**Hand-over after the visit to the gait laboratory**

The customer is a university gait laboratory. It studies below-knee amputees on slopes and uneven ground, and its prosthetist fits each leg to one volunteer. They want a powered ankle-foot prosthesis that moves about two axes, toe up and down and side to side, complete with battery and socket. They need ten a year. It is a premium product: function comes before price.

What it must do:
- Carry a wearer of 77 kg.
- Give 110 N m peak in pitch at push-off and 44 N m peak in side tilt. The two peaks need not come together.
- Move 8° toe up, 18° toe down and 12° to each side. Full tilt is only needed near mid-stance.
- Swing the unloaded foot at 300°/s near neutral.
- Take its commands from the wearer's muscles, at four sites under the liner.
- Measure the moments about both axes inside the leg, for the research.
- Walk untethered for half an hour on one charge. The seated wearer changes the battery without tools.
- Let the experimenter cut drive power at once, without losing the recorded data.

Limits:
- At most 240 mm from the floor to the seat of the socket adapter, because some volunteers have long residual limbs.
- At most 140 mm wide below the socket, so the other leg can pass.
- At most 5 kg complete with socket, liner and battery.

It must fit the modular pyramid adapter system (four M6 screws on a 36 mm square), pin-locking liners with an M10 end thread, and a size 27 foot. It is used indoors on dry floors and treadmills, without a shoe.

Every volunteer's limb is different, so the socket shape changes with every leg, and the prosthetist must be able to realign it. The laboratory's technician will replace worn parts with hand tools and wants them from catalogues where possible.

The designer's answer:

## What push-off asks of the ankle

The wearer's weight with a dynamic factor is 77 × 9.81 × 1.2 = 0.9 kN. If two links pull the heel up at 35.3 mm behind the ankle, 110 N m puts 110 / (2 × 0.0353) = 1.56 kN in each. The ankle joint then carries 2 × 1.56 + 0.9 = 4 kN. With the links 25.5 mm apart, tilt asks 44 / 0.0255 = 1.73 kN, one link pulling and the other pushing. Tilt therefore sizes the links and cranks, and push-off sizes the joint.

## Two motors that share both axes

| Choice | Alternative | Why it loses |
|---|---|---|
| Two equal drives: together they pitch the foot, against each other they tilt it | One motor per axis | A 2.2 N m motor alone needs 110 / (2.2 × 0.9) = 56:1, which leaves 202°/s against the 300 asked. The tilt motor idles at push-off. |
| Two belt stages and a crank | Planetary gear on the motor's axis | In a 70 mm half width, motor, plate and cover leave 17 mm outside the link. Two 7 mm crank bearings leave 3 mm for the gears. |
| Strain gauges on the links | Load cell under the socket adapter | About 25 mm more height uses up all the room between 216 mm and the 240 limit. |

Each motor is a flat outrunner, 87 × 27 mm, giving 0.088 N m/A × 25 A = 2.2 N m. The first belt runs inboard of the motor. The second runs below the rotor, almost within the motor's own width.

## From 2.2 N m to 110

The belts reduce by 44/12 and 28/13, together 7.9. A crank of 9.5 mm throw and a 44 mm link to the heel add 3.9 at neutral, so the whole is about 31:1, and 29:1 at its lowest.

- Pitch: 2 × 0.088 × 25 × 29 = 128 N m before losses. At an assumed 90 % this leaves 115.
- Tilt: a crank gives 2.2 × 7.9 = 17.4 N m, so 1.83 kN at full throw. At full tilt the links stand 24.8 mm apart: 45 N m before losses, 41 after.
- Speed: 85 rpm/V × 22.2 V = 1,890 rpm, or about 370°/s at neutral.

The crank's dead centres lie just beyond the pitch range. Printed nylon cradles stop the link's eye there, backed by a rib of the frame.

The second belt pulls about 16.4 N m / 22.3 mm = 735 N at the tilt peak, and the first about 360 N. Both are 15 mm wide. By estimate these peaks exceed the tension that such belts hold for long, so they are wearing parts. A belt that snaps at push-off can throw the wearer, so both must get stronger cord or more width until their rating covers these peaks. Stronger cord must still bend round 12 and 13 teeth, and wider belts would widen the ankle.

## An overhung crank

The link works 12.75 mm from the middle plane and the crank's bearings at 21.25 and 48 mm. The near bearing takes 35.25 / 26.75 = 1.32 times the link's force. With the belt's pull that is about 2.4 kN. A full-complement 6806, rated at 5 kN static, gives a factor of 2.1. The far bearing is an ordinary 6805 that floats in the outer plate against a wave spring.

The crank pin bends over 4.4 mm: 1.73 kN × 4.4 mm on 6.36 mm diameter is about 300 MPa before the fillet's notch effect. It is hardened 42CrMo4 with a 0.8 mm fillet, whose notch factor of about 1.6 makes that 480 MPa. This is well under the yield point, but tilt reverses the load, so the pin's fatigue must still be worked out.

## Crossed axes in one block

A gimbal holds both axes at one point, so tilt and pitch do not shift each other. Each of its four bearings carries 2 kN. Pitch runs on PTFE-lined spherical bearings of 12 mm bore (11.4 kN), which follow the supporting arms as they spring. Tilt runs on 10 mm needle bearings. The half shafts bend over 5 mm: 10 N m on a 12 mm shaft with a 6 mm hole is 63 MPa, under a tenth of the steel's yield point. At 13.5° of tilt the gimbal's wings land on the foot frame, so the links' ball joints are not pried.

The link's waist is 11 × 3.5 mm. At 1.73 kN it sees 45 MPa, a strain of 0.6 per thousand, which a full bridge reads well. The eyes are weaker: 2 × 2.2 × 6.35 = 28 mm² sees 62 MPa, before the notch and the press fit of the race.

## Ten a year: cut, turned or printed

| Pieces | Material | Process | What it asks of the shape |
|---|---|---|---|
| Frame, outer plates, bearing blocks, gimbal, foot frame, links | aluminium 7075-T6 | milled, anodised | round inside corners; bearing seats open to one side |
| Large pulleys and pinions | 7075-T6 | turned from toothed bar, hard anodised | grooves run right through, so flanges are separate |
| Motor pulleys | stainless 303 | turned, grooves ball-milled | separate hub, so the cutter can run out |
| Compound axles, tilt shaft | 16MnCr5 | turned, case-hardened, ground | needles run on them directly |
| Crank pins, heel pin, half shafts | 42CrMo4 | turned | pins also hardened and ground |
| Thrust bushes and washers | acetal | turned | plain or flanged rings |
| Covers, battery box, stops, socket | PA12 | printed | walls of about 1.5 mm or more |
| Lenses, window | translucent resin | printed | glued in |
| Box brackets | aluminium 6061-T6 | laser-cut | flat |

Printing suits the socket best, since its shape changes with each wearer. Its wall is 2.5 to 5 mm, with a collar of up to 9.5 mm under the brim against gaping.

Motors, bearings, belts, drivers, computer, cells, carbon foot, titanium adapters, liner, lock and radio stop are bought. The radio stop is not drawn in the model below, which has the shorting plug in its place.

## Power, stop and leads

The 22.2 V, 1.6 Ah pack latches into a box behind the socket adapter. All drive current passes through a loop that a shorting plug closes. Pulling the plug cuts both drivers. The 5 V supply branches off before it, so the computer keeps its data and goes on recording the muscle signals. The gauges and angles are read by the drivers and stop with them. A radio stop for the experimenter comes with the leg. Its contactor, rated to break 60 A at 30 V DC, plugs in where the shorting plug sits, and opens at the press of the button or when the signal fails. It then stays open until the experimenter resets it by hand with the wearer seated, since a signal that comes back by itself would start the drives under a standing wearer. The ankle has no room for it, so it sits with its receiver and a battery of its own in a pouch at the wearer's waist. Its 2.5 mm² lead is strapped to the thigh; 1.2 m each way costs 0.8 V at 50 A. Suppressor diodes take what the motors feed back. Phase wires are 2.5 mm², 10 A/mm² at the peak. Each link's thin lead hangs in a free loop of 72 mm, tied at the frame.

## Closing it, and changing a belt

Stops, drivers and tensioning slides go onto the frame first. The large pulleys follow with their belts already laid on, then the gimbal and foot. The outer plates then close the drives, carrying the motors, whose pulleys enter the slack belts. Screws through the frame's front tension the belts, and clamp screws then go in from the sides. For a new belt its plate and large pulley come out the same way; for the second belt the foot comes off too, since the link ties the crank to it.

## Check against the brief

| Target | Verdict |
|---|---|
| 77 kg wearer | To be tested as a whole. Half shafts and the crank and pitch bearings hold by the sums above. Link eyes and crank pins lack a fatigue sum; tilt axis, heel pin, frame, foot and printed socket have no sum at all. These come before release. I estimate 3 to 4 mm of brim movement at 110 N m. |
| 110 N m pitch | To be tested: 115 N m on paper, at an assumed 90 % efficiency |
| 44 N m tilt | Missed, about 41 N m at 90 % efficiency. The links must stand 28 mm apart, and the foot bolts move clear of their slots: 41 × 28 / 25.5 = 45 N m, for 2.5 mm more width. That hangs on the assumed 90 %, so the moment must be measured |
| 8° up, 18° down, 12° sideways | Met: 9, 21 and 13.5°. Full tilt takes about 5° from each end of pitch. |
| 300°/s near neutral | Met, about 370°/s |
| Muscle commands | Four electrodes and a reference fitted; signal quality to be tested |
| Moments measured | Both links gauged; accuracy to be tested |
| Half an hour | To be tested: 128 kJ over 1,500 strides is 85 J a stride, computer included |
| Battery change without tools | Met, sprung latch |
| Drive cut, data kept | Met in normal running with the radio stop supplied: the motors take at most 2 × 25 = 50 A, which its contactor can break, and the computer's supply branches off before the loop. In a fault the fuses pass more until they melt, so the contactor must be rated for at least the pack's 60 A cut-out. Without it the plug must be pulled by hand |
| 240 mm high | Met, about 216 mm |
| 140 mm wide | Met only as drawn, 126.6 mm. Links 28 mm apart make it 129.1, which leaves 10.9 mm for wider belts, both sides together. Whether belts of sufficient rating fit in that is still to be checked |
| 5 kg | Not shown yet: by estimate about 4.4 kg as drawn, though over my own budget of 3.8, and 4.7 with some 0.3 for the radio stop, its pouch and lead. The changes asked for here add to that, and must stay within the other 0.3 kg, so the changed leg has to be weighed |
| Adapters, liner, size 27 foot, realigning | Met: four M6 screws on a 36 mm square, an M10 liner pin and a size 27 carbon foot; the adapter's set screws realign the socket |
| Hand tools, catalogue spares | Partly met: belts change with hand tools. Bearings are catalogue parts, but most need a press, and pressed pulley pairs are replaced together. Screw-driven pullers and sleeves come with the leg, so that the technician needs no press for the bearings |
| Cost | Not costed |

Other weak spots are my own trade-offs. Angles are read at the rotors, not at the ankle, so the cranks must run to their stops after each battery change or drive cut, and a jumped tooth shows only then. A wrong angle can trip the wearer, so each crank needs its own angle sensor. There is no brake, so the ankle goes slack without power, and a lost radio signal cuts the power too. That can let the wearer fall, so relays must short the motors' phases when power goes; the damping has to be tested. The underside is open, which only dry floors allow. Rubber pads and treads under the foot take the place of a shoe; their grip on the treadmill is to be tested.

Belts, crank sensors, relays and link spacing hold up the release, and the model below has none of these four changes. Still to be worked out are the missing strength sums, a belt that carries the peaks round the small pulleys, a place for each crank sensor with its lead and an input on the driver, room for the relays within the 140 mm, and the wider stack of crank, belts and plates that the links need.

design.py (build123d, millimetres) builds the pieces and their assembly, and ends with product, the parts list, where each made piece names the folder of its shop programs. Part 1 of 4:

FILE: design.py
"""Two-axis powered ankle-foot prosthesis, with its battery box and socket.

Sizes are given with the shank upright: origin at the ankle centre, x toward the toe, z up the shank, y to the left.
Pairs are (x, z). w is the distance from the middle plane; the pieces of a drive have their own Z along w.
"""
import functools
from math import acos, asin, atan2, cos, degrees, hypot, pi, radians, sin, sqrt, tan

from build123d import *


def polar(r, angle, about=(0, 0)):
    return (about[0] + r * cos(radians(angle)), about[1] + r * sin(radians(angle)))


def shifted(p, dx, dz):
    return (p[0] + dx, p[1] + dz)


# ---------------------------------------------------------------- pose and axes
LEAN, ANKLE_HEIGHT = 55, 87.1
RIGHT, LEFT = SIDES = (-1, 1)
TOE_UP, TOE_DOWN, TILT = 9, 21, 13.5
THROW, LINK, ROCKER, BASE, CRANK_ZERO = 9.5, 44, 35.5, 56.4, 101.73
DIAGONAL = sqrt(BASE**2 + THROW**2 - 2 * BASE * THROW * cos(radians(CRANK_ZERO)))
BASE_ANGLE = degrees(asin(THROW * sin(radians(CRANK_ZERO)) / DIAGONAL) + acos((DIAGONAL**2 + ROCKER**2 - LINK**2) / (2 * DIAGONAL * ROCKER)))
CRANK = polar(BASE, 180 - BASE_ANGLE)
PIN_ANGLE = -BASE_ANGLE - CRANK_ZERO
PIN = polar(THROW, PIN_ANGLE, CRANK)
HEEL = (-ROCKER, 0)
LINK_ANGLE = degrees(atan2(PIN[1] - HEEL[1], PIN[0] - HEEL[0]))
LINK_W = 12.75
COMPOUND = shifted(CRANK, 47.2, 0)  # centres of the 200 mm belt
MOTOR = (3, 109)
IDLER = (16.8, 92)  # where the 219 mm belt is taut

# ---------------------------------------------------------------- belts and pulleys
BELT_WIDTH = 15
# GT form. The belt's tooth and the pulley's groove are (radius, depth); blend rounds the pulley's tips.
BELT_1 = dict(pitch=3, cord=0.38, back=1.27, tooth=(0.85, 1.14), groove=(0.93, 1.25), blend=0.25, face=16.25, w=8)  # 3MGT, 73 teeth
BELT_2 = dict(pitch=5, cord=0.57, back=1.88, tooth=(1.44, 1.93), groove=(1.55, 2.1), blend=0.45, face=16.5, w=26.5)  # 5MGT, 40 teeth
GROOVE_FLARE = 6
Z_MOTOR, Z_WHEEL, Z_PINION, Z_CRANK = 12, 44, 13, 28
FLANGE_T, FLANGE_1, FLANGE_2, FLANGE_SEAT = 1, 1.7, 2.2, 36
PRESS = {6.35: 0.012, 7: 0.03, 8: 0.03, 10: 0.03, 15: 0.06, 25: 0.013, 30: 0.013, 36: 0.08}  # interference of made pieces, by diameter
CRANK_FIT = (0.006, 0.021)  # limits of both crank journals over their bearings' bores: ISO 286 m5, opened to what fine turning holds; masked in anodising
KNURL_PITCH, KNURL_DEPTH, KNURL_L, KNURL_RUN_OUT = 0.5, 0.12, 3, 0.5  # straight, DIN 82 RAA, on the shanks that carry torque; left at the shank's size
PLUG_GRIP, RACE_PLAY = 0.04, 0.03
TIGHT, CUP_TIGHT = 0.014, 0.04  # seats in aluminium are bored so much under size: for ball bearings; for drawn cups and spherical bearings

# ---------------------------------------------------------------- the stack across the width
SKIN_W, WEB_W, RIB_W, WALL_W, FRAME_W = 1, 2.5, 12, 17, 24
GUIDE_D, GUIDE_HEAD, GUIDE_PLAY, IDLER_SHOULDER, CARRIER_SHOULDER = 4, (7, 1.3), 0.05, 3, 2  # shoulder screws that the two slides run on
SLOT_T = IDLER_SHOULDER - GUIDE_PLAY  # carrier and idler bracket; under their washers
BLOCK_W, CRANK_W = 24.75, 17.1
HUB_W, ROTOR_W, STATOR_W, PLATE_W = 24.25, 27.5, 54.5, 57.8
PANEL_IN, PANEL_OUT, RING_OUT, EAR_OUT = 44.5, 47, 53, 30
ARM_IN, ARM_OUT = 21, 28
COVER_W, COVER_WALL = 63.3, 1.5

# ---------------------------------------------------------------- frame
FRAME_TOP, FRAME_FRONT, FRAME_WALL, TOP_SLAB = 160, 52, 2, 7
BOSS_R, CORNER_R = 4.5, 3.2
TOP_SCREWS = [(MOTOR[0] - 25.5, 155), (MOTOR[0] + 25.5, 155)]
LOW_SCREWS = [(-1.5, 23), (30.5, 23)]
REAR_SCREW = (-54.5, 68.5)
TOP_DOWEL, LOW_DOWEL = (36, 148.5), (6.5, 22.5)
DOWEL_SLOT, DOWEL_SLIDE = 4.03, 0.3  # the low dowel locates each plate; the top one clocks it, in a slot: its width, and its room each way
DOWEL_LINE = degrees(atan2(TOP_DOWEL[1] - LOW_DOWEL[1], TOP_DOWEL[0] - LOW_DOWEL[0]))
CAP_SCREWS = [(46, 136), (47.5, 70)]
BOX_PIVOT, BOX_CLAMP = (-59, 130), (-59, 139)
EARS = [(29.2, 54), (28, 180), (29.2, -54)]  # of the bearing block: radius and angle, where the screws' heads pass the second belt
BLOCK_SCREWS = [polar(*ear, CRANK) for ear in EARS]
SPIGOT_D, SPIGOT_H = 7, 1.5
CARRIER_SLOTS, CARRIER_GUIDE, CARRIER_TRAVEL = [(26.5, 15), (21.5, -16)], (-20.5, 14), 1.5  # uneven, so that the two sides use different holes of the web
IDLER_GUIDES = {RIGHT: (16.7, 15.5), LEFT: (16.7, 8.5)}  # from the idler
IDLER_CLAMPS = {RIGHT: (19.7, -16.5), LEFT: (16.7, -21)}
IDLER_TAILS = {RIGHT: (-11.5, 0), LEFT: (-16, 0)}  # a second guide screw holds the bracket down behind the axle, under the belt
IDLER_TAUT, IDLER_SLACK = 1.5, 4.5  # its travel each way
PULL_W, PUSH_W = 10, 13.5  # tensioning screws; the idler's pushes within its belt's width
STOP_TURN, STOP_FACE, STOP_BACK, STOP_HALF, STOP_SCREW, STOP_FOOT_W, STOP_W, STOP_RIB = -4.2, 7.5, 15, 14.5, (3.8, 5), 5.8, 16.5, 3.5
CRADLE_R, CRADLE_T, CRADLE_ANGLES = 8.3, 1.7, (0, 170)  # holds the first belt's loop open for the motor pulley
TIE_B, TIE_T, TIE_HOLE, TIE_SET = 2.5, 0.8, 3.2, 1  # cable ties; a band lies so far from its hole's middle
BUS_TIES, GAUGE_TIE, LEAD_TIE_SPAN = [((-14, 138), 0), ((24, 134), -20)], ((-56.5, 59), 0), 3  # place, and heading of the lead
GAUGE_LOOP = [((-64.5, 23), 158), ((-76.5, 35), 110), ((-73.5, 51.5), 50)]  # 72 mm of each link's lead hang free, and roll as the link moves
GAUGE_LEAD_D, HEAVY, PHASE_PITCH = 1.4, 3.6, 3.8  # four 32 AWG cores in a braid; 2.5 mm2 silicone wire
DRIVER, DRIVER_SCREWS, DRIVER_TOP, DRIVER_ROOM = (-38, 100), [(15.5, 20), (13.5, -12), (-22.5, -22)], 11.6, 25.4
PYRAMID_SQUARE, PYRAMID_PLATE, PYRAMID_T, DOME_R = 36, 50, 4.5, 25  # four-hole male pyramid of the modular prosthetic system

# ---------------------------------------------------------------- motor and outer plate
MOTOR_R, ROTOR_PCD, STATOR_PCD, MOTOR_SHAFT_END = 43.5, 21, 35, 52
MAGNET, MAGNET_W = (6, 2.5), 53
CUP_IN, CUP_OUT, POST_R, ARM_R, ARM_TOP, GUSSET = 45, 47.5, 4.75, 11, 18.2, 8
ENCODER_SCREWS = [(-13.5, 0), (13.5, 0)]
ENCODER_BOARD, ENCODER_T, ENCODER_PLUG_X = (-34, 17, 8), 1.0, -33  # from, to, half height
PORT_SCREW, COVER_SCREWS, COVER_BOSS_W, COVER_BOSS_R = (-53.5, 100), [(2, 40), (32, 42)], 48.5, 3.5
STAY_W, STAY_T, STAY_HUB, STAY_SCREWS = COVER_BOSS_W, 3, 13, [(-10, 8), (10, 8)]
HARNESS_TIE, HARNESS_SPAN, RIM_TIE_ANGLES = ((-43, 100), 0), 15.4, (130, 42)
NOTCH_R, NOTCH_OFFSET = 5.2, 1.4  # the plate's edge lets a driver through to the clamp screws
CUP_END = -56  # at this angle the wall under the rotor ends square, beside that notch

# ---------------------------------------------------------------- bearings: bore, outside, width
TILT_BEARING = (10, 14, 10)  # drawn cups; each bearing of the gimbal carries 2 kN at push-off
CRANK_INNER, CRANK_OUTER = (30, 42, 7), (25, 37, 7)
FLOAT_PLAY, WAVE_GAP = 0.01, 0.6  # the outer one floats in the plate, against a wave spring
WHEEL_BEARING, IDLER_BEARING, NEEDLE = (10, 19, 5), (5, 13, 4), (8, 12, 10)
PILOT_BEARING, PILOT_W, PILOT_HOLE, PILOT_BOSS_R = (6, 15, 5), 6, 12.5, 10.5  # in a boss of the web, it carries the motor pulley's free end
EYE_BORE, EYE_D, EYE_T, BALL_D, BALL_T = EYE_BEARING = (6.35, 16.67, 6.35, 12.7, 8.7)  # COM-4T spherical plain bearing, 13.5 degrees each way
PITCH_BORE, PITCH_D, PITCH_T, PITCH_BALL_D, PITCH_BALL_T = PITCH_BEARING = (12, 22, 7, 18, 10)  # ISO 12240-1 GE12: it follows the half shaft as the arm springs
WHEEL_BEARING_W, NEEDLE_W, IDLER_BEARING_W = 14.5, 30, (9.5, 20)
LEAD = 0.3  # lead-in chamfers

# ---------------------------------------------------------------- links, gimbal and foot
EYE_R, WAIST, WAIST_T, WAIST_FLAT, RAMP_R, EYE_ROUND = 10.5, 11, 3.5, 13, 5, 1
GIMBAL_X, GIMBAL_W, GIMBAL_CORE, GIMBAL_R, PITCH_BOSS_R = 18.5, 20, 11, 14.5, 14
THRUST_T, TILT_THRUST_R, PULLEY_FLOAT = 0.9, 10.5, 0.2  # acetal takes the end loads of the tilt axis and of the compound pulleys
MOUNT_Z, MOUNT_SLOPE = -22.7, 15
FOOT_W, CHEEK_IN, HEEL_SEAT_W, EYE_SLOT, BUSH_D = 36.5, 30.5, 25.45, 13, 8
RIB_X, NOSE_X, NOSE_FRONT, LEDGE_Z, BAR_Z = -19.5, 19.5, 29, -25, -15
NOSE_SCREWS = [(-24, -20), (24, -20)]  # y, z
FOOT_BOLT_X, FOOT_BOLT_Y, KEEL_T = -28.3, 25, 7.7
LEAF_BOLT, LEAF_BOLT_Y, LEAF_SLOPE, KEEL_MID_T, LEAF_T = (84, -41.9), 16, 8, 6, 4.6

# ---------------------------------------------------------------- covers: outlines (x, z, corner radius) at each w
COVER_ROWS = {
    COVER_W: [(-24, 159, 8), (14, 158.5, 60), (50, 149, 14), (72, 126, 5), (47, 57, 8), (18, 53, 30), (-46, 73, 40), (-82, 98, 14), (-86, 120, 20), (-79, 137, 6)],
    56: [(-28, 164, 10), (15, 164.5, 60), (53, 154, 16), (75, 127, 7), (47, 45, 9), (15, 40, 30), (-48, 69, 40), (-84, 95, 16), (-88, 120, 22), (-81, 140, 8)],
    48: [(-31, 166.5, 11), (18, 167, 60), (54, 157, 17), (77, 127, 8), (44, 30, 10), (10, 26, 30), (-50, 66, 40), (-84, 94, 17), (-87, 120, 23), (-81, 142, 9)],
    0: [(-32, 167.5, 11), (30, 167.5, 60), (56, 159, 17), (77, 127, 8), (44, 30, 10), (10, 26, 30), (-58, 68, 40), (-76, 92, 17), (-79, 118, 23), (-76, 143, 9)],
}
PORT = [(-73, 100, 1.5), (-47, 93, 1.5), (-54, 130, 1.5), (-71, 131, 1.5)]
GREEN_LAMP, LAMP_HOLE = (-14, 82), 3.2
CAP_X, CAP_W, CAP_SHOULDER, CAP_LOW, SEAM = 46, 54.6, 38, 34, 0.4
LEAD_ENTRY, LEAD_SLOPE = (40, 164.2), 18  # of the signal board's lead
CAP_ROWS = {  # from the brow over the crease to the chin
    0: [(30, 168), (70, 147), (90, 114), (85, 86), (71, 56), (52, 22)],
    CAP_SHOULDER: [(30, 167), (68, 145), (87.5, 116), (80, 85), (65, 54), (46, 24)],
    CAP_W: [(30, 164), (56, 150), (75, 126), (65, 90), (52.5, 57), (35, 26)],
}
STRIP_AT, STRIP_SLANT, STRIP_TURN, STRIP_L, STRIP_B = (66.2, 51, 86.5), 19.5, 43, 64, 7.5  # x, w, z of its middle
COMPUTER_AT, COMPUTER_SCREWS = (56.5, 103), [(y, z) for y in (-38, 38) for z in (-26, 26)]

# ---------------------------------------------------------------- battery box, in its own (u, v)
BOX_AT, BOX_TILT, BOX_W, BOX_SPLIT, BOX_WALL, BOX_EDGE = (-78, 158), 14, 42, 24, 1.6, 8
BOX_OUTLINE = [(-18, -12, 9), (4.5, -14, -13), (26, 14, 12), (19, 94, 12), (-12, 94, 12)]
BOX_LUGS, BOX_LUG_T = [(-2.7, -14.8), (8.7, -10.4)], 12
LID_SCREWS = [(4, 98), (-3.5, 3), (28, 12)]
PACK_U, PACK_Z, PACK_V, PACK_LID, PACK_WALL, PLAY = (-21, 20), (-35.5, 20), 16.5, 99.5, 1.6, 0.3
PLUG_AT, CELL_RIBS = (-15, -18), (-30, 10)  # u, Z of the pack's connector; Z of the ribs that the cells stand on
LATCH_U, LATCH_V, LATCH_B, LATCH_Z, LATCH_CATCH, LATCH_TRAVEL, LATCH_SPRING = 25.5, 88, 4.5, -12, 3, 4.5, (8, 22)
POWER_AT, POWER_SIZE, POWER_Z, POWER_SCREWS = (1.5, 50), (42, 70), 26.5, [(u, v) for u in (-17.5, 17.5) for v in (-31.5, 31.5)]
STOP_AT, STOP_MOUTH, STOP_GRIP = (26, 35.6), -41.5, 21  # the emergency stop's socket, flush in the left face; its plug stands out so far
SCALLOP_Z, SCALLOP_V, PACK_LEAD = (-34, -14), 92.5, 1.2  # finger and thumb reach the pack here
BOX_WINDOW, WHITE_LAMP, BLUE_LAMP = (-1, 53), (22, 34), (22, -8)
# Wire pads of the distribution board, plus first, from its middle
PACK_PADS, STOP_PADS, FIVE_VOLT_PADS = [(-10.5, -30.5), (-3.3, -30.5)], [(-12, -21.6), (-12, -14.4)], [(17.5, 1), (17.5, -4.4)]
DRIVE_PADS = {LEFT: [(-3.5, -14.4), (-3.5, -21.6)], RIGHT: [(3.5, -14.4), (3.5, -21.6)]}
HEAVY_PADS = [*PACK_PADS, *STOP_PADS, *DRIVE_PADS[LEFT], *DRIVE_PADS[RIGHT]]
WHITE_PADS, BLUE_PADS = [(17, -13.2), (17, -16.8)], [(11.5, -27.2), (11.5, -30.8)]
BRACKET_T = 3

# ---------------------------------------------------------------- socket and liner: z, x of the middle, half depth and half width inside, wall at front and back, wall at the sides
SOCKET_Z, SOCKET_FLOOR, BRIM_ROUND = 226, 6, 1.3
SOCKET_ROWS = [(0, MOTOR[0], 32, 32, 5, 3.5), (40, -1, 37.5, 36.5, 4, 2.5), (80, 0, 45, 42, 3.5, 2.5), (120, -3, 50.5, 46.5, 3, 2.5), (160, -8, 56, 51, 3, 2.5),
               (200, -11, 61, 55, 6, 3.5), (240, -15, 64, 58, 9.5, 6), (280, -17, 63, 59, 8, 5.5), (320, -18, 61, 58, 5, 4)]  # a thick collar keeps the brim from gaping
BRIM, BRIM_X = [(0, 486), (30, 488), (55, 496), (75, 513), (92, 533), (110, 542), (127, 535), (139, 508), (150, 476), (165, 458), (180, 454)], -15  # angle from the front, z
LOCK_D, LOCK_H, LOCK_THREAD, LOCK_BUTTON_Z, LOCK_TRAVEL, LOCK_PIN, SLEEVE_D = 61, 22, 15, 12, 3, (8, 26), 10  # four-hole shuttle lock
LOCK_TOP = SOCKET_Z + SOCKET_FLOOR + LOCK_H
THIGH_ROWS = [(368, -44, 76, 61, 11), (430, -73, 94, 63, 22)]  # the liner above the knee, and its lean
LINER_T, LINER_PLAY, LINER_END = 3, 0.4, 12
SIGNAL_AT, SIGNAL_SIZE, SIGNAL_SCREWS = (62, 388), (36, 120), [(y, z) for y in (-14, 14) for z in (-55, 55)]
SIGNAL_PLUG_Y, TAPE_Z, TAPE_ANGLES, PATCH_Z, PATCH_ANGLES = 59, (422, 474), (-108, -22), (350, 404), (-54, -20)
ELECTRODES, REFERENCE = [(-60, 455), (-105, 465), (60, 455), (105, 465)], (-35, 655)  # angle from the front, z
SPLICE, SPLICE_Z = (6, 16, 2.4), (487, 512)  # under the brim, the front and the rear electrodes' foil tails meet their round leads

PITCHES = {2: 0.4, 2.5: 0.45, 3: 0.5, 4: 0.7, 5: 0.8, 6: 1.0, 8: 1.25, 10: 1.5}
TAP_DRILLS = {2: 1.6, 2.5: 2.05, 3: 2.5, 4: 3.3, 5: 4.2, 6: 5.0, 8: 6.8}
CLEAR = {2: 2.4, 2.5: 2.9, 3: 3.4, 4: 4.5, 5: 5.5, 6: 6.6, 8: 9}
HEAD_ROOM = 7.4  # counterbore for an M4 cap screw
SINK = 2.24  # countersink diameter per screw diameter, ISO 10642
UP = (Align.CENTER, Align.CENTER, Align.MIN)
DOWN = (Align.CENTER, Align.CENTER, Align.MAX)


# ================================================================ sketch helpers
def tangents(circles):
    """The straight spans of a band led anticlockwise round circles (x, y, r); it leaves those with r < 0 outside."""
    spans = []
    for a, b in zip(circles, circles[1:] + circles[:1]):
        way = atan2(b[1] - a[1], b[0] - a[0]) + asin((a[2] - b[2]) / hypot(b[0] - a[0], b[1] - a[1]))
        spans.append((*(Vector(c[0] + c[2] * sin(way), c[1] - c[2] * cos(way)) for c in (a, b)), way))
    return spans


def wrap(circles, inset=0):
    """The face inside that band, made smaller all round by inset."""
    circles = [(x, y, r - inset) for x, y, r in circles]
    spans, edges = tangents(circles), []
    for k, (x, y, r) in enumerate(circles):
        (_, arrive, before), (leave, onward, after) = spans[k - 1], spans[k]
        if (arrive - leave).length > 1e-6:
            middle = before + ((after - before) % (2 * pi) if r > 0 else -((before - after) % (2 * pi))) / 2
            edges.append(Edge.make_three_point_arc(arrive, (x + r * sin(middle), y - r * cos(middle)), leave))
        edges.append(Edge.make_line(leave, onward))
    return Face(Wire(edges))


def rounded(corners, inset=0):
    """A polygon whose corners (x, y, r) are rounded."""
    if sum(a[0] * b[1] - a[1] * b[0] for a, b in zip(corners, corners[1:] + corners[:1])) < 0:
        corners = corners[::-1]
    circles = []
    for a, b, c in zip(corners[-1:] + corners, corners, corners[1:] + corners[:1]):
        back, on = (Vector(p[0] - b[0], p[1] - b[1]).normalized() for p in (a, c))
        centre = Vector(b[0], b[1]) + (back + on).normalized() * (b[2] / sin(acos(back.dot(on)) / 2))
        circles.append((centre.X, centre.Y, b[2] if on.cross(back).Z > 0 else -b[2]))
    return wrap(circles, inset)


def panel(x0, x1, y0, y1, r=0):
    return rounded([(x0, y0, r), (x1, y0, r), (x1, y1, r), (x0, y1, r)])


def inside_corners(sketch):
    """The corners that a cutter has to leave round."""
    found = []
    for face in sketch.faces():
        for v in face.vertices():
            a, b = [e.tangent_at(end) * (1 - 2 * end) for e in face.edges() for end in (0, 1) if (e @ end - Vector(v)).length < 1e-4][:2]
            if a.dot(b) > -0.99 and not face.is_inside(Vector(v) + (a + b).normalized() * 0.05):
                found.append(v)
    return found


def section(profile):
    """Half of a turned piece, from its (r, z) corners; a third figure is a corner's radius."""
    return Plane.XZ * rounded([(*corner, 0)[:3] for corner in profile])


def turned(profile):
    with BuildPart() as piece:
        revolve(section(profile), Axis.Z)
    return piece.part


def drilled_depth(d, depth, spare=3):
    return depth + spare * PITCHES[d]


def point(d):
    return d / 2 / tan(radians(70))


def tapped(d, depth, spare=3):
    """A blind tapped hole, downward from the origin, drilled spare pitches deeper than its thread."""
    core, floor = TAP_DRILLS[d], drilled_depth(d, depth, spare)
    return turned([(0, 0), (d / 2, 0), (d / 2, -depth), (core / 2, -depth), (core / 2, -floor), (0, -floor - point(core))])


def reamed(d, depth):
    """A blind reamed hole with its lead-in, downward from the origin."""
    r = d / 2
    return turned([(0, 0), (r + LEAD, 0), (r, -LEAD), (r, -depth), (r - 0.1, -depth), (r - 0.1, -depth - 1), (0, -depth - 1 - point(d - 0.2))])


def seat(d, depth):
    """A flat-bottomed seat with its lead-in, downward from the origin."""
    return turned([(0, 0), (d / 2 + LEAD, 0), (d / 2, -LEAD), (d / 2, -depth), (0, -depth)])


def tip_radius(teeth, belt):
    return round(teeth * belt["pitch"] / (2 * pi) - belt["cord"], 2)


def groove_arcs(teeth, belt):
    """Round the groove on +X: the middle of its root, and the middle of the blend at its +Y tip."""
    (r, depth), tip, blend, flare = belt["groove"], tip_radius(teeth, belt), belt["blend"], radians(GROOVE_FLARE)
    root = Vector(tip - depth + r, 0)
    foot, flank = root + Vector(-sin(flare), cos(flare)) * (r + blend), Vector(cos(flare), sin(flare))
    run = sqrt(foot.dot(flank) ** 2 - foot.length**2 + (tip - blend + 0.01) ** 2) - foot.dot(flank)
    return root, foot + flank * max(run, 0.01)


def groove(teeth, belt):
    """One groove of a timing pulley: a round root, flared flanks and rounded tips."""
    root, tip = groove_arcs(teeth, belt)
    out = tip + tip.normalized() * (belt["blend"] + 0.1) + Vector(0, 0.1)
    return wrap([(root.X, 0, belt["groove"][0]), (tip.X, -tip.Y, -belt["blend"]), (out.X, -out.Y, 0), (out.X + 1, 0, 0), (out.X, out.Y, 0), (tip.X, tip.Y, -belt["blend"])])


def grooves(teeth, belt, z):
    one = groove(teeth, belt)
    return [Pos(0, 0, z) * Rot(0, 0, 360 * (k + 0.5) / teeth) * one for k in range(teeth)]


def level(w, face):
    return Pos(0, 0, w) * face


def flip(s, about, offset):
    """Where a point of a piece lies that is turned over for the left side."""
    return shifted(about, offset[0], -s * offset[1])


def turn(offset, angle):
    return polar(hypot(*offset), degrees(atan2(offset[1], offset[0])) + angle)


def carrier_screws(s):
    return [flip(s, COMPOUND, p) for p in CARRIER_SLOTS]


def clamp_screws(s):
    return [*carrier_screws(s), shifted(IDLER, *IDLER_CLAMPS[s])]


def guide_screws(s):
    return [flip(s, COMPOUND, CARRIER_GUIDE), *(shifted(IDLER, *screws[s]) for screws in (IDLER_GUIDES, IDLER_TAILS))]


def tie_holes(tie, span):
    """One each side of the lead."""
    at, heading = tie
    return [polar(span / 2 + TIE_SET, heading + k * 90, at) for k in (-1, 1)]


def stop_screw(s):
    return shifted(CRANK, *turn(flip(s, (0, 0), STOP_SCREW), STOP_TURN))


def driver_screws(s):
    return [flip(s, DRIVER, p) for p in DRIVER_SCREWS]


def in_box(p):
    return shifted(BOX_AT, *turn(p, BOX_TILT))


PYRAMID_HOLES = [(a * PYRAMID_SQUARE / 2, b * PYRAMID_SQUARE / 2) for a in (-1, 1) for b in (-1, 1)]
STATOR_SCREWS = [polar(STATOR_PCD / 2, 45 + 90 * k) for k in range(4)]
ROTOR_SCREWS = [polar(ROTOR_PCD / 2, 45 + 90 * k) for k in range(4)]
FRAME_TAPS = [*TOP_SCREWS, *LOW_SCREWS, REAR_SCREW, BOX_PIVOT, BOX_CLAMP]
FRAME_DOWELS = [TOP_DOWEL, LOW_DOWEL]
TAP_DEPTH, CAP_TAP_DEPTH, DOWEL_DEPTH, DOWEL_HOLE, TOP_HOLE, TOP_HOLE_W = 10, 7, 5, 3.98, 16, 12
WEB_TAPS = [p for s in SIDES for p in (*clamp_screws(s), *guide_screws(s), stop_screw(s))]
BUS_HOLES, GAUGE_HOLES = ([p for tie in ties for p in tie_holes(tie, LEAD_TIE_SPAN)] for ties in (BUS_TIES, [GAUGE_TIE]))
DRIVER_TAPS = [p for s in SIDES for p in driver_screws(s)]
PULL_HOLES, PUSH_TAPS = ([(FRAME_FRONT, z, s * w) for s in SIDES] for z, w in ((COMPOUND[1], PULL_W), (IDLER[1], PUSH_W)))
PYRAMID_TAPS = [(MOTOR[0] + x, FRAME_TOP, y) for x, y in PYRAMID_HOLES]
TOP_HOLES = [(MOTOR[0], FRAME_TOP, s * TOP_HOLE_W) for s in SIDES]  # for lightness, under the pyramid
PUSH_WALL, FRONT_DEPTH, TOP_DEPTH = 5, 6, TOP_SLAB + 2
PILOT_SEAT = (PILOT_BEARING[1] - TIGHT, PILOT_BEARING[2])


# ================================================================ frame and outer plates
def make_main_frame():
    """A web in the middle plane with a wall round it. X forward, Y up the shank, Z to the right"""
    rim = [(*LOW_SCREWS[0], BOSS_R), (*LOW_SCREWS[1], BOSS_R), (FRAME_FRONT - 6, 31.5, 6), (FRAME_FRONT - 20, 108, 20), (*CAP_SCREWS[0], 4), (*TOP_DOWEL, 4), (*TOP_SCREWS[1], 5), (*TOP_SCREWS[0], 5),
           (-52, 175, -30), (*BOX_CLAMP, BOSS_R), (-59, 76, BOSS_R), (*BLOCK_SCREWS[1], BOSS_R), (*BLOCK_SCREWS[2], BOSS_R)]
    lumps = [wrap([(*BOX_PIVOT, BOSS_R), (*BOX_CLAMP, BOSS_R)]), wrap([(*TOP_SCREWS[1], 5), (*TOP_DOWEL, 4)]),
             wrap([(*LOW_SCREWS[0], BOSS_R), (*LOW_DOWEL, 3.6)]), panel(TOP_SCREWS[0][0], TOP_SCREWS[1][0], FRAME_TOP - TOP_SLAB, FRAME_TOP)]
    bosses = [(TOP_SCREWS[0], 5), (LOW_SCREWS[1], BOSS_R), (REAR_SCREW, BOSS_R), *((p, 4) for p in CAP_SCREWS)]
    pocket = wrap([(-16, 146, 3.5), (-34, 142.5, -3.5), (-45.5, 133, 3.5), (-45.5, 131.5, 3.5), (-19, 124, -4), (-11.5, 102.5, 3.5), (-10, 102.5, 3.5), (*MOTOR, -PILOT_BOSS_R - 0.5),
                   (17.5, 105.5, 3.5), (25, 111, -4), (40.5, 119, 4), (33, 132, 8), (22.5, 145.5, 4)])
    windows = [panel(-56, -29, 81, 119, 5), rounded([(-50.5, 44.5, 4), (-31, 35, 3.5), (-31, 72, 4), (-47, 72, 4)]), rounded([(-3, 84, 4), (-3, 69, 4), (27, 69, 4), (16, 84, 4)])]
    with BuildPart() as frame:
        with BuildSketch():
            add(wrap(rim))
            add(windows, mode=Mode.SUBTRACT)
            with Locations(COMPOUND):
                Circle(16, mode=Mode.SUBTRACT)
        extrude(amount=WEB_W, both=True)
        extrude([level(w, pocket) for w in (-WEB_W, SKIN_W)], WEB_W - SKIN_W, mode=Mode.SUBTRACT)
        with BuildSketch() as walls:
            add(wrap(rim))
            add(wrap(rim, FRAME_WALL), mode=Mode.SUBTRACT)
            add(rounded([(-80, 0, 0), (BLOCK_SCREWS[2][0], 0, 0), (*BLOCK_SCREWS[2], 0), (-40, BOX_PIVOT[1], 0), (-80, BOX_PIVOT[1], 0)]), mode=Mode.SUBTRACT)
            add(lumps)
            add(wrap([(*BLOCK_SCREWS[2], BOSS_R), (*LOW_SCREWS[0], BOSS_R)]))
            for at, r in bosses + [(p, BOSS_R) for p in BLOCK_SCREWS[:2]]:
                with Locations(at):
                    Circle(r)
            add(Pos(*DRIVER) * panel(0, 35, -DRIVER_ROOM, DRIVER_ROOM), mode=Mode.SUBTRACT)  # a flat on the upper boss passes the driver's board
            add(wrap([(*TOP_SCREWS[0], 5), (-35, 149.1, 0.5)]))
            add(rounded([(FRAME_FRONT - x, IDLER[1] + y, r) for x, y, r in ((1, -8, 0), (PUSH_WALL, -4, 1), (PUSH_WALL, 4, 1), (1, 8, 0))]))  # thread of the idler's set screw
            rib = [(9.5, -20.5), (STOP_RIB + 0.7, -11), (STOP_RIB - 0.5, 22), (0, 22), (0, -17)]  # backs the crank stops
            add(wrap([(*BLOCK_SCREWS[2], BOSS_R), *((*shifted(CRANK, *turn((STOP_BACK + x, y), STOP_TURN)), 0) for x, y in rib)]))
            fillet(inside_corners(walls.sketch_local), CORNER_R)
        extrude(amount=WALL_W, both=True)
        with BuildSketch(Pos(*MOTOR)) as cradle:
            Circle(CRADLE_R + CRADLE_T)
            Circle(CRADLE_R, mode=Mode.SUBTRACT)
            Polygon((0, 0), *(polar(3 * CRADLE_R, a) for a in (CRADLE_ANGLES[0], 90, CRADLE_ANGLES[1])), align=None, mode=Mode.INTERSECT)
            fillet(cradle.vertices(), 0.4 * CRADLE_T)
        extrude(amount=WALL_W, both=True)
        with Locations(MOTOR):
            Cylinder(PILOT_BOSS_R, 2 * PILOT_W)
            Cylinder(PILOT_HOLE / 2, 2 * PILOT_W, mode=Mode.SUBTRACT)
        with BuildSketch(Plane.XY.offset(WALL_W), Plane.XY.offset(-FRAME_W)) as pads:
            add(lumps)
            for at, r in bosses:
                with Locations(at):
                    Circle(r)
            fillet(inside_corners(pads.sketch_local), CORNER_R)
        extrude(amount=FRAME_W - WALL_W)
        extrude(wrap([(*BLOCK_SCREWS[1], BOSS_R), (*REAR_SCREW, BOSS_R)]), RIB_W, both=True)  # takes the links' unequal pull when the foot tilts
        with Locations(*BLOCK_SCREWS):
            Cylinder(SPIGOT_D / 2 - 0.025, 2 * (WALL_W + SPIGOT_H))
        for face in (0, 180):
            for at, w, hole in [*((p, FRAME_W, tapped(4, TAP_DEPTH)) for p in FRAME_TAPS), *((p, FRAME_W, tapped(3, CAP_TAP_DEPTH)) for p in CAP_SCREWS),
                                *((p, WALL_W + SPIGOT_H, tapped(4, TAP_DEPTH)) for p in BLOCK_SCREWS), *((p, FRAME_W, reamed(DOWEL_HOLE, DOWEL_DEPTH)) for p in FRAME_DOWELS),
                                (MOTOR, PILOT_W, seat(*PILOT_SEAT))]:
                add(Pos(*at) * Rot(face, 0, 0) * Pos(0, 0, w) * hole, mode=Mode.SUBTRACT)
        for places, d, depth, rotation in ((WEB_TAPS, 3, WEB_W, (0, 0, 0)), (DRIVER_TAPS, 2.5, WEB_W, (0, 0, 0)), (BUS_HOLES, TIE_HOLE, WEB_W, (0, 0, 0)), (GAUGE_HOLES, TIE_HOLE, RIB_W, (0, 0, 0)),
                                           (PULL_HOLES, CLEAR[4], FRONT_DEPTH, (0, 90, 0)), (PUSH_TAPS, 3, FRONT_DEPTH, (0, 90, 0)), (PYRAMID_TAPS, 6, TOP_DEPTH, (90, 0, 0)), (TOP_HOLES, TOP_HOLE, TOP_DEPTH, (90, 0, 0))):
            with Locations(*places):
                Cylinder(d / 2, 2 * depth, rotation=rotation, mode=Mode.SUBTRACT)
    return frame.part


HALF_SHAFT_SEAT, HALF_SHAFT_SPIGOT, STAY_PLAY = PITCH_BORE, 2.8, 0.2
FLOAT_SEAT, STAY_TAPS = (CRANK_OUTER[1] + FLOAT_PLAY, CRANK_OUTER[2] + WAVE_GAP), [shifted(COMPOUND, *p) for p in STAY_SCREWS]


@functools.cache
def make_outer_plate_right():
    """Carries the stator, the crank's outer bearing, the axle's stay and one half shaft of the ankle."""
    arm = wrap([(0, 0, ARM_R), (62.5, -34.5, -60), (*LOW_SCREWS[1], POST_R), (*COMPOUND, -23.2), (*LOW_DOWEL, 3.4), (*LOW_SCREWS[0], POST_R)])
    brow = wrap([(*polar(36, 48, MOTOR), 4), (*TOP_DOWEL, 4), (*TOP_SCREWS[1], 5), (*TOP_SCREWS[0], 5), (*polar(36, 122, MOTOR), 4)])
    cheek = wrap([(*CRANK, CRANK_OUTER[1] / 2 + 3), (*LOW_SCREWS[0], POST_R), (*LOW_SCREWS[1], POST_R), (34, 44, 5), (26, 82, 5), (-30, 90, 5), (*REAR_SCREW, POST_R)])
    disc = wrap([(*MOTOR, CUP_OUT), (*PORT_SCREW, 4.5)])
    saddle = wrap([(*CRANK, CRANK_OUTER[1] / 2 + 3), (*MOTOR, 15)])
    stay_pad = wrap([(*p, COVER_BOSS_R) for p in (shifted(STAY_TAPS[0], -15, 0), STAY_TAPS[1], shifted(STAY_TAPS[1], -8, 14), shifted(STAY_TAPS[0], -15, 14))])
    with BuildPart() as plate:
        with BuildSketch(Plane.XY.offset(STATOR_W)):
            add(disc)
            for k in (0, 1, 2, 3, 5):  # the green lamp stands in the place of the sixth
                window = rounded([(23.5, -9.5, 3.5), (36.5, -17, 3.5), (42.5, 0, 26), (36.5, 17, 3.5), (23.5, 9.5, 3.5)])
                add(Pos(*MOTOR) * Rot(0, 0, 60 * k) * window, mode=Mode.SUBTRACT)
            with Locations(MOTOR):
                Circle(10, mode=Mode.SUBTRACT)
        extrude(amount=PLATE_W - STATOR_W)
        for shape, start, wall in ((brow, FRAME_W, EAR_OUT), (cheek, PANEL_IN, PANEL_OUT)):
            with BuildSketch(Plane.XY.offset(start)):
                add(shape)
                with Locations(MOTOR):
                    Circle(CUP_IN, mode=Mode.SUBTRACT)
            extrude(amount=wall - start)
            with BuildSketch(Plane.XY.offset(wall)):
                add(shape & disc)
                with Locations(MOTOR):
                    Circle(CUP_IN, mode=Mode.SUBTRACT)
            extrude(amount=STATOR_W - wall)
        for shapes, top in (([saddle], RING_OUT), ([saddle, stay_pad], STAY_W)):
            with BuildSketch(Plane.XY.offset(PANEL_OUT)) as raised:
                add([*shapes, disc])
                fillet(inside_corners(raised.sketch_local), 4.5)
                with Locations(MOTOR):
                    Circle(CUP_IN, mode=Mode.SUBTRACT)
                add(cheek, mode=Mode.INTERSECT)
            extrude(amount=top - PANEL_OUT)
        extrude(level(FRAME_W, arm), PANEL_IN - FRAME_W)
        extrude(level(ARM_IN, arm & panel(-50, 50, -50, ARM_TOP)), FRAME_W - ARM_IN)
        with BuildSketch(Plane.YZ):
            Polygon((-20, ARM_OUT), (GUSSET, ARM_OUT), (ARM_TOP, ARM_OUT + ARM_TOP - GUSSET), (ARM_TOP, PLATE_W), (-20, PLATE_W), align=None)
        extrude(amount=40, both=True, mode=Mode.SUBTRACT)
        with Locations((*REAR_SCREW, FRAME_W)):
            Cylinder(POST_R - 0.15, PANEL_IN - FRAME_W, align=UP)
        with Locations(*[(*p, PANEL_OUT) for p in COVER_SCREWS]):
            Cylinder(COVER_BOSS_R, COVER_BOSS_W - PANEL_OUT, align=UP)
        with BuildSketch(Plane.XY.offset(FRAME_W)):
            with Locations(COMPOUND):
                SlotCenterToCenter(2 * CARRIER_TRAVEL, STAY_HUB + STAY_PLAY)
            low, high = (shifted(carrier_screws(s)[1], NOTCH_OFFSET, 0) for s in SIDES)
            add([wrap([(*low, NOTCH_R), (*shifted(low, 10, 0), NOTCH_R)]),
                 wrap([*((*polar(NOTCH_OFFSET, -45, clamp_screws(s)[2]), NOTCH_R) for s in SIDES), (*high, NOTCH_R), (*shifted(high, 20, 0), NOTCH_R)])])
        extrude(amount=PLATE_W - FRAME_W, mode=Mode.SUBTRACT)
        with BuildSketch(Pos(*MOTOR, PANEL_IN) * Rot(0, 0, CUP_END)):
            Rectangle(CUP_OUT, NOTCH_R, align=(Align.MIN, Align.MIN))
        extrude(amount=STATOR_W - PANEL_IN, mode=Mode.SUBTRACT)
        add(Pos(*CRANK, PANEL_IN) * Rot(180, 0, 0) * seat(*FLOAT_SEAT), mode=Mode.SUBTRACT)
        with Locations((*CRANK, RING_OUT)):  # leaves a lip for the wave spring
            Hole(CRANK_OUTER[1] / 2 - 2, RING_OUT - PANEL_IN)
        add(Pos(0, 0, ARM_IN) * Rot(180, 0, 0) * seat(HALF_SHAFT_SEAT, HALF_SHAFT_SPIGOT + 0.2), mode=Mode.SUBTRACT)
        add(Pos(*LOW_DOWEL, FRAME_W) * Rot(180, 0, 0) * reamed(4, DOWEL_DEPTH + 1), mode=Mode.SUBTRACT)
        for at, d in ((GREEN_LAMP, LAMP_HOLE), *((p, CLEAR[4]) for p in TOP_SCREWS), *((p, 3) for p in (PORT_SCREW, *COVER_SCREWS, *STAY_TAPS)),
                      *((shifted(MOTOR, *p), 2) for p in ENCODER_SCREWS), *((p, TIE_HOLE) for p in tie_holes(HARNESS_TIE, HARNESS_SPAN))):
            with Locations((*at, PLATE_W)):
                Hole(d / 2, PLATE_W)
        for width, depth, taper in ((DOWEL_SLOT + 2 * LEAD, LEAD, 45), (DOWEL_SLOT, EAR_OUT - FRAME_W, 0)):
            with BuildSketch(Pos(*TOP_DOWEL, FRAME_W)):
                SlotCenterToCenter(2 * DOWEL_SLIDE, width, rotation=DOWEL_LINE)
            extrude(amount=depth, taper=taper, mode=Mode.SUBTRACT)
        with Locations(*[(*p, PANEL_OUT) for p in (*LOW_SCREWS, REAR_SCREW)]):
            CounterBoreHole(CLEAR[4] / 2, HEAD_ROOM / 2, PANEL_OUT - EAR_OUT, PANEL_OUT)
        with Locations(*[(*shifted(MOTOR, *p), PLATE_W) for p in STATOR_SCREWS]):
            CounterSinkHole(CLEAR[4] / 2, SINK * 4 / 2, 10, 90)
        with Locations((0, 0, ARM_OUT)):
            CounterSinkHole(CLEAR[6] / 2, SINK * 6 / 2, 10, 90)
    return plate.part


def make_outer_plate_left():
    return mirror(make_outer_plate_right(), Plane.XZ)


BLOCK_R, BLOCK_HEAD_W = 23.3, 21.25  # the screws' heads stay under the second belt's track


def make_bearing_block():
    """Holds the crank's inner bearing"""
    ears = [polar(*ear) for ear in EARS]
    high = BLOCK_W - WALL_W
    with BuildPart() as block:
        with BuildSketch() as plan:
            Circle(BLOCK_R)
            add([wrap([(*polar(BLOCK_R - 8, a), 7), (*p, POST_R)]) for (_, a), p in zip(EARS, ears)])
            fillet(inside_corners(plan.sketch_local), CORNER_R)
            Circle(CRANK_INNER[1] / 2 - 2, mode=Mode.SUBTRACT)
        extrude(amount=high)
        add(Pos(0, 0, high) * seat(CRANK_INNER[1] - TIGHT, CRANK_INNER[2]), mode=Mode.SUBTRACT)
        with Locations(*[(*p, high) for p in ears]):
            CounterBoreHole(CLEAR[4] / 2, HEAD_ROOM / 2, BLOCK_W - BLOCK_HEAD_W, high)
        add([Pos(*p) * Rot(180, 0, 0) * seat(SPIGOT_D, SPIGOT_H + 0.2) for p in ears], mode=Mode.SUBTRACT)
    return block.part


AXLE_SEAT, AXLE_COLLAR_W, CARRIER_LUG = 10, 13, (23.5, 30, 5, 12)  # lug: from, to, half height, top
CARRIER_BOSS, CARRIER_TAIL_T, STAY_IN = AXLE_COLLAR_W - WEB_W, CARRIER_SHOULDER - GUIDE_PLAY, BELT_2["w"] + BELT_2["face"] + THRUST_T + PULLEY_FLOAT

def make_carrier():
    """Slides on the web to tension the second belt, with the compound pulley's axle"""
    top, front = CARRIER_SLOTS
    x0, x1, half, lug_top = CARRIER_LUG
    with BuildPart() as carrier:
        with BuildSketch():
            add(wrap([(front[0] + CARRIER_TRAVEL, front[1], 3.7), (x1 - 2, -half, 2), (top[0] + CARRIER_TRAVEL - 0.5, top[1], 3.7), (CARRIER_GUIDE[0] - CARRIER_TRAVEL, CARRIER_GUIDE[1], 3.5), (0, 0, 11)]))
        extrude(amount=SLOT_T)
        extrude(level(CARRIER_TAIL_T, panel(-30, CARRIER_GUIDE[0] + CARRIER_TRAVEL + 4, -30, 30)), SLOT_T, mode=Mode.SUBTRACT)  # the guide screw's head lies under the belt and the flange
        Cylinder(8.5, CARRIER_BOSS, align=UP)
        extrude(panel(x0, x1, -half, half, 1.5), lug_top)
        with BuildSketch():
            with Locations(*CARRIER_SLOTS):
                SlotCenterToCenter(2 * CARRIER_TRAVEL, CLEAR[3])
            with Locations(CARRIER_GUIDE):
                SlotCenterToCenter(2 * CARRIER_TRAVEL, GUIDE_D + GUIDE_PLAY)
        extrude(amount=SLOT_T, mode=Mode.SUBTRACT)
        add(Pos(0, 0, CARRIER_BOSS) * seat(AXLE_SEAT, CARRIER_BOSS), mode=Mode.SUBTRACT)
        with Locations(((x0 + x1) / 2, 0, PULL_W - WEB_W)):
            Cylinder(4 / 2, x1 - x0, rotation=(0, 90, 0), mode=Mode.SUBTRACT)
    return carrier.part


def make_axle_stay():
    """Holds the compound axle's outer end, and the pulley's thrust bush runs on its hub. It follows the carrier and is then clamped to the plate"""
    hub, ears = STAY_W - STAY_IN, [(k * (abs(x) + CARRIER_TRAVEL), y, 3.6) for k, (x, y) in zip((1, -1), STAY_SCREWS)]
    with BuildPart() as stay:
        with BuildSketch():
            add(wrap([(0, 0, STAY_HUB / 2 + 1), *ears]))
            with Locations(*STAY_SCREWS):
                SlotCenterToCenter(2 * CARRIER_TRAVEL, CLEAR[3], mode=Mode.SUBTRACT)
        extrude(amount=STAY_T)
        Cylinder(STAY_HUB / 2, hub, align=DOWN)
        add(Pos(0, 0, -hub) * Rot(180, 0, 0) * seat(NEEDLE[0], hub + STAY_T), mode=Mode.SUBTRACT)
    return stay.part


IDLER_SEAT, IDLER_NOSE, IDLER_R, IDLER_COLLAR_W = 7, 24.5, 9.6, 8.5
IDLER_BOSS = IDLER_COLLAR_W - WEB_W
IDLER_GUIDE_SLOTS, IDLER_CLAMP_SLOTS = ([[flip(s, (0, 0), shifted(screws[s], dx, 0)) for dx in (-IDLER_SLACK, IDLER_TAUT)] for s in SIDES] for screws in (IDLER_GUIDES, IDLER_CLAMPS))
IDLER_TAIL_SLOT = [shifted(IDLER_TAILS[LEFT], -IDLER_SLACK, 0), shifted(IDLER_TAILS[RIGHT], IDLER_TAUT, 0)]
IDLER_BODY_T, IDLER_TAIL_R, IDLER_RECESS_R, IDLER_LUG = 5, 6, GUIDE_HEAD[0] / 2 + 0.3, (16.5, 2.5, PUSH_W + 2 - WEB_W)  # lug: from, half height, top


def make_idler_bracket():
    """Turned over for the left side."""
    low, high = IDLER_CLAMP_SLOTS
    (tail_end, tail_start), (lug_from, lug_half, lug_top) = IDLER_TAIL_SLOT, IDLER_LUG
    with BuildPart() as bracket:
        with BuildSketch() as plan:
            add(wrap([(0, 0, 7), *((*p, 3.3) for p in (*low, (IDLER_NOSE - 3.3, -lug_half), (IDLER_NOSE - 3.3, 4), *high[::-1]))]))
            add(panel(tail_end[0] - 3.5, 0, -IDLER_TAIL_R, IDLER_TAIL_R, 1))
            fillet(inside_corners(plan.sketch_local), 6)
            for slots, width in (([*IDLER_GUIDE_SLOTS, IDLER_TAIL_SLOT], GUIDE_D + GUIDE_PLAY), (IDLER_CLAMP_SLOTS, CLEAR[3])):
                add([wrap([(*a, width / 2), (*b, width / 2)]) for a, b in slots], mode=Mode.SUBTRACT)
        extrude(amount=IDLER_BODY_T)
        with BuildSketch(Plane.XY.offset(SLOT_T)):
            add(wrap([(*shifted(tail_end, -10, 0), IDLER_RECESS_R), (*tail_start, IDLER_RECESS_R)]))
            for k, ((x, y), _) in zip((1, -1), IDLER_GUIDE_SLOTS):
                add(panel(x - IDLER_RECESS_R, 40, y - k * IDLER_RECESS_R, k * 40, IDLER_RECESS_R))
        extrude(amount=IDLER_BODY_T, mode=Mode.SUBTRACT)
        Cylinder(5.75, IDLER_BOSS, align=UP)
        extrude(panel(lug_from, IDLER_NOSE, -lug_half, lug_half, 0.8), lug_top)  # the set screw bears here
        add(Pos(0, 0, IDLER_BOSS) * seat(IDLER_SEAT, IDLER_BOSS), mode=Mode.SUBTRACT)
    return bracket.part


def make_crank_stop():
    """Two cradles, which take the link's eye on its whole width at the dead centres."""
    with BuildPart() as stop:
        extrude(panel(STOP_FACE, STOP_BACK, -STOP_HALF, STOP_HALF, 1), STOP_W - WEB_W)
        with Locations(*[(0, k * THROW, STOP_FOOT_W - WEB_W) for k in (-1, 1)]):
            Cylinder(EYE_R, STOP_W, align=UP, mode=Mode.SUBTRACT)
        extrude(panel(-0.2, STOP_BACK, -STOP_HALF, STOP_HALF, 1), STOP_FOOT_W - WEB_W)
        with Locations((*STOP_SCREW, STOP_FOOT_W - WEB_W)):
            CounterSinkHole(CLEAR[3] / 2, SINK * 3 / 2, 10, 90)
    return stop.part


# ================================================================ pulleys, axles and pins: profiles are (r, w)
def lead_in(r, z, way):
    """A chamfered end of a shaft at z; way is the side on which the shaft lies."""
    ends = [(r - LEAD, z), (r, z + way * LEAD)]
    return ends if way > 0 else ends[::-1]


def mouth(r, z, way):
    """The same for a bore."""
    return [(r + LEAD, z), (r, z + way * LEAD)][::way]


def pressed(d):
    """The radius of a shaft that is pressed into a hole of d."""
    return (d + PRESS[d]) / 2


def clip_groove(r, groove_d, z, thick):
    return [(r, z), (groove_d / 2, z), (groove_d / 2, z + thick + 0.05), (r, z + thick + 0.05)]


HUB_BORE, HUB_PILOT, HUB_END, HUB_R, HUB_FACE = 8, 12, 33.5, 15, HUB_W + 0.5
HUB_OUT = [(tip_radius(Z_MOTOR, BELT_1) + 1.35, HUB_W), (tip_radius(Z_MOTOR, BELT_1) + 1.35, HUB_FACE), (HUB_R, HUB_FACE), (HUB_R, ROTOR_W),
           (HUB_PILOT / 2 - 0.02, ROTOR_W), *lead_in(HUB_PILOT / 2 - 0.02, HUB_END, -1)]
HUB_IN = [*mouth(HUB_BORE / 2, HUB_W, 1), (HUB_BORE / 2, HUB_END)]


def make_motor_hub():
    """The motor pulley's flange; a piece of its own, so that the groove's cutter can run out"""
    with BuildPart() as hub:
        revolve(section(HUB_OUT + HUB_IN[::-1]), Axis.Z)
        with Locations(*[Pos(*p, HUB_FACE) * Rot(180, 0, 0) for p in ROTOR_SCREWS]):
            CounterSinkHole(CLEAR[3] / 2, SINK * 3 / 2, 4, 90)
    return hub.part


NOSE_CONE, PILOT_R, PILOT_LEAD = 1.5, (PILOT_BEARING[0] - 0.02) / 2, 0.8  # the cone leads the motor pulley into its belt, and the journal's chamfer into its bearing
MOTOR_PULLEY_OUT = [(PILOT_R - PILOT_LEAD, PILOT_W - PILOT_BEARING[2]), (PILOT_R, PILOT_W - PILOT_BEARING[2] + PILOT_LEAD), (PILOT_R, BELT_1["w"] - NOSE_CONE, 0.5),
                    (tip_radius(Z_MOTOR, BELT_1) - NOSE_CONE, BELT_1["w"] - NOSE_CONE), (tip_radius(Z_MOTOR, BELT_1), BELT_1["w"]), (tip_radius(Z_MOTOR, BELT_1), HUB_W), (pressed(HUB_BORE), HUB_W),
                    *lead_in(pressed(HUB_BORE), HUB_END - 0.5, -1)]
MOTOR_PULLEY_HOLLOW = (4.5, 22)  # for lightness
MOTOR_PULLEY_KNURL = (pressed(HUB_BORE), HUB_W + KNURL_RUN_OUT, HUB_W + KNURL_RUN_OUT + KNURL_L)  # radius, from, to: within the hub's flange


def solid_profile(out):
    return [(0, out[0][1]), *out, (0, out[-1][1])]


def make_motor_pulley():
    """12 teeth, pressed into the hub: the shank's plain end centres it, and its knurl drives it."""
    (hole, depth), (_, nose), (_, end) = MOTOR_PULLEY_HOLLOW, MOTOR_PULLEY_OUT[0], MOTOR_PULLEY_OUT[-1]
    with BuildPart() as pulley:
        revolve(section([(0, nose), *MOTOR_PULLEY_OUT, (hole / 2, end), (hole / 2, end - depth), (0, end - depth - point(hole))]), Axis.Z)
        extrude(grooves(Z_MOTOR, BELT_1, BELT_1["w"] - NOSE_CONE), BELT_1["face"] + NOSE_CONE, dir=(0, 0, 1), mode=Mode.SUBTRACT)
    return pulley.part


HOLDER_R, HOLDER_SPIGOT_R, HOLDER_END = 7, HUB_PILOT / 2 - 0.02, MAGNET_W + 1.5
HOLDER_OUT = [*lead_in(HOLDER_SPIGOT_R, MOTOR_SHAFT_END - 4, 1), (HOLDER_SPIGOT_R, MOTOR_SHAFT_END), (HOLDER_R, MOTOR_SHAFT_END), *lead_in(HOLDER_R, HOLDER_END, -1)]
HOLDER_IN = [(0, MAGNET_W), ((MAGNET[0] + 0.05) / 2, MAGNET_W), ((MAGNET[0] + 0.05) / 2, HOLDER_END)]


def make_magnet_holder():
    """Centres the encoder's magnet on the motor's hollow shaft."""
    return turned([(0, HOLDER_OUT[0][1]), *HOLDER_OUT, *HOLDER_IN[::-1]])


SEAT_R, WHEEL_END, WHEEL_BORE, WHEEL_HOLES = pressed(FLANGE_SEAT), 26, 15, [polar(13.7, 36 * k) for k in range(10)]
WHEEL_OUT = [*lead_in(SEAT_R, 6.7, 1), (SEAT_R, BELT_1["w"]), (tip_radius(Z_WHEEL, BELT_1), BELT_1["w"]), (tip_radius(Z_WHEEL, BELT_1), HUB_W), (SEAT_R, HUB_W), *lead_in(SEAT_R, WHEEL_END, -1)]
WHEEL_SEAT, WHEEL_HOLE, AXLE_STEP = (WHEEL_BEARING[1] - TIGHT) / 2, 5.5, WHEEL_BEARING_W + WHEEL_BEARING[2]
WHEEL_IN = [(16.8, 6.7), (16.8, WHEEL_BEARING_W), *mouth(WHEEL_SEAT, WHEEL_BEARING_W, 1), (WHEEL_SEAT, AXLE_STEP), (WHEEL_BORE / 2, AXLE_STEP), *mouth(WHEEL_BORE / 2, WHEEL_END, -1)]


def make_compound_wheel():
    """44 teeth, dished over the carrier's boss."""
    with BuildPart() as wheel:
        revolve(section(WHEEL_OUT + WHEEL_IN[::-1]), Axis.Z)
        extrude(grooves(Z_WHEEL, BELT_1, BELT_1["w"]), BELT_1["face"], dir=(0, 0, 1), mode=Mode.SUBTRACT)
        with Locations(*[(*p, WHEEL_END) for p in WHEEL_HOLES]):
            Hole(WHEEL_HOLE / 2, WHEEL_END - WHEEL_BEARING_W)
    return wheel.part


BELT_2_END = BELT_2["w"] + BELT_2["face"]
PINION_OUT = [*lead_in(pressed(WHEEL_BORE), 20, 1), (pressed(WHEEL_BORE), WHEEL_END), (tip_radius(Z_PINION, BELT_2), WHEEL_END), *lead_in(tip_radius(Z_PINION, BELT_2), BELT_2_END, -1)]
PINION_IN = [(4.5, 20), (4.5, NEEDLE_W), ((NEEDLE[1] - CUP_TIGHT) / 2, NEEDLE_W), *mouth((NEEDLE[1] - CUP_TIGHT) / 2, BELT_2_END, -1)]
PINION_KNURL = (pressed(WHEEL_BORE), WHEEL_END - KNURL_RUN_OUT - KNURL_L, WHEEL_END - KNURL_RUN_OUT)  # at the end away from the wheel's bearing seat


def make_compound_pinion():
    """13 teeth, pressed into the wheel: the shank's plain end centres it, and its knurl drives it."""
    with BuildPart() as pinion:
        revolve(section(PINION_OUT + PINION_IN[::-1]), Axis.Z)
        extrude(grooves(Z_PINION, BELT_2, WHEEL_END), BELT_2_END - WHEEL_END, dir=(0, 0, 1), mode=Mode.SUBTRACT)
    return pinion.part


THRUST_BUSH_R, THRUST_BUSH_L, THRUST_SPIGOT_R, THRUST_BORE = 7.25, 2.6, (NEEDLE[1] + 0.04) / 2, NEEDLE[0] + 0.4
THRUST_BUSH_OUT = [*lead_in(THRUST_SPIGOT_R, -THRUST_BUSH_L, 1), (THRUST_SPIGOT_R, 0), (THRUST_BUSH_R, 0), (THRUST_BUSH_R, THRUST_T)]
THRUST_BUSH_IN = [(THRUST_BORE / 2, -THRUST_BUSH_L), (THRUST_BORE / 2, THRUST_T)]


def make_thrust_bush():
    """Pressed into the pinion's mouth: it bears the belts' outward thrust on the stay, and closes the needle cup."""
    return turned(THRUST_BUSH_OUT + THRUST_BUSH_IN[::-1])


CRANK_END, PIN_SHANK, PIN_DEPTH, CRANK_HOLES = PANEL_IN + CRANK_OUTER[2], 8, 13, [polar(8.8, a) for a in (72, 144, 216, 288)]
BLOCK_JOURNAL_R, PLATE_JOURNAL_R = pressed(CRANK_INNER[0]), pressed(CRANK_OUTER[0])  # the link's load travels round both inner rings, so they sit tight
CRANK_OUT = [*lead_in(BLOCK_JOURNAL_R, CRANK_W, 1), (BLOCK_JOURNAL_R, BLOCK_W), (16.75, BLOCK_W), (16.75, 25.2), *lead_in(SEAT_R, 25.2, 1), (SEAT_R, BELT_2["w"]), (tip_radius(Z_CRANK, BELT_2), BELT_2["w"]),
             (tip_radius(Z_CRANK, BELT_2), BELT_2_END), (PLATE_JOURNAL_R, BELT_2_END), *lead_in(PLATE_JOURNAL_R, CRANK_END, -1)]
CRANK_HOLE, CRANK_HOLE_DEPTH = 7.5, 20
RIM_HOLES, RIM_HOLE, RIM_HOLE_DEPTH = [polar(15.9, 360 * (k + 0.5) / 14) for k in range(14)], 5, 11.5  # for lightness, under the outer flange
CRANK_IN = [(0, 34), (10.5, 34), (10.5, CRANK_END)]


def make_crank_pulley():
    """28 teeth; the pin's hole lies on +X."""
    with BuildPart() as pulley:
        revolve(section([(0, CRANK_W)] + CRANK_OUT + CRANK_IN[::-1]), Axis.Z)
        extrude(grooves(Z_CRANK, BELT_2, BELT_2["w"]), BELT_2["face"], dir=(0, 0, 1), mode=Mode.SUBTRACT)
        add(Pos(THROW, 0, CRANK_W) * Rot(180, 0, 0) * reamed(PIN_SHANK, PIN_DEPTH), mode=Mode.SUBTRACT)
        with Locations(*[Pos(*p, CRANK_W) * Rot(180, 0, 0) for p in CRANK_HOLES]):
            Hole(CRANK_HOLE / 2, CRANK_HOLE_DEPTH)
        with Locations(*[(*p, BELT_2_END) for p in RIM_HOLES]):
            Cylinder(RIM_HOLE / 2, RIM_HOLE_DEPTH, align=DOWN, mode=Mode.SUBTRACT)
    return pulley.part


def flange_profiles(teeth, belt, high):
    r = round(tip_radius(teeth, belt) + high, 1)
    return [(r, 0), *lead_in(r, FLANGE_T, -1)], [(FLANGE_SEAT / 2, 0), *mouth(FLANGE_SEAT / 2, FLANGE_T, -1)]


WHEEL_FLANGE, CRANK_FLANGE = flange_profiles(Z_WHEEL, BELT_1, FLANGE_1), flange_profiles(Z_CRANK, BELT_2, FLANGE_2)


def make_wheel_flange():
    return turned(WHEEL_FLANGE[0] + WHEEL_FLANGE[1][::-1])


def make_crank_flange():
    return turned(CRANK_FLANGE[0] + CRANK_FLANGE[1][::-1])
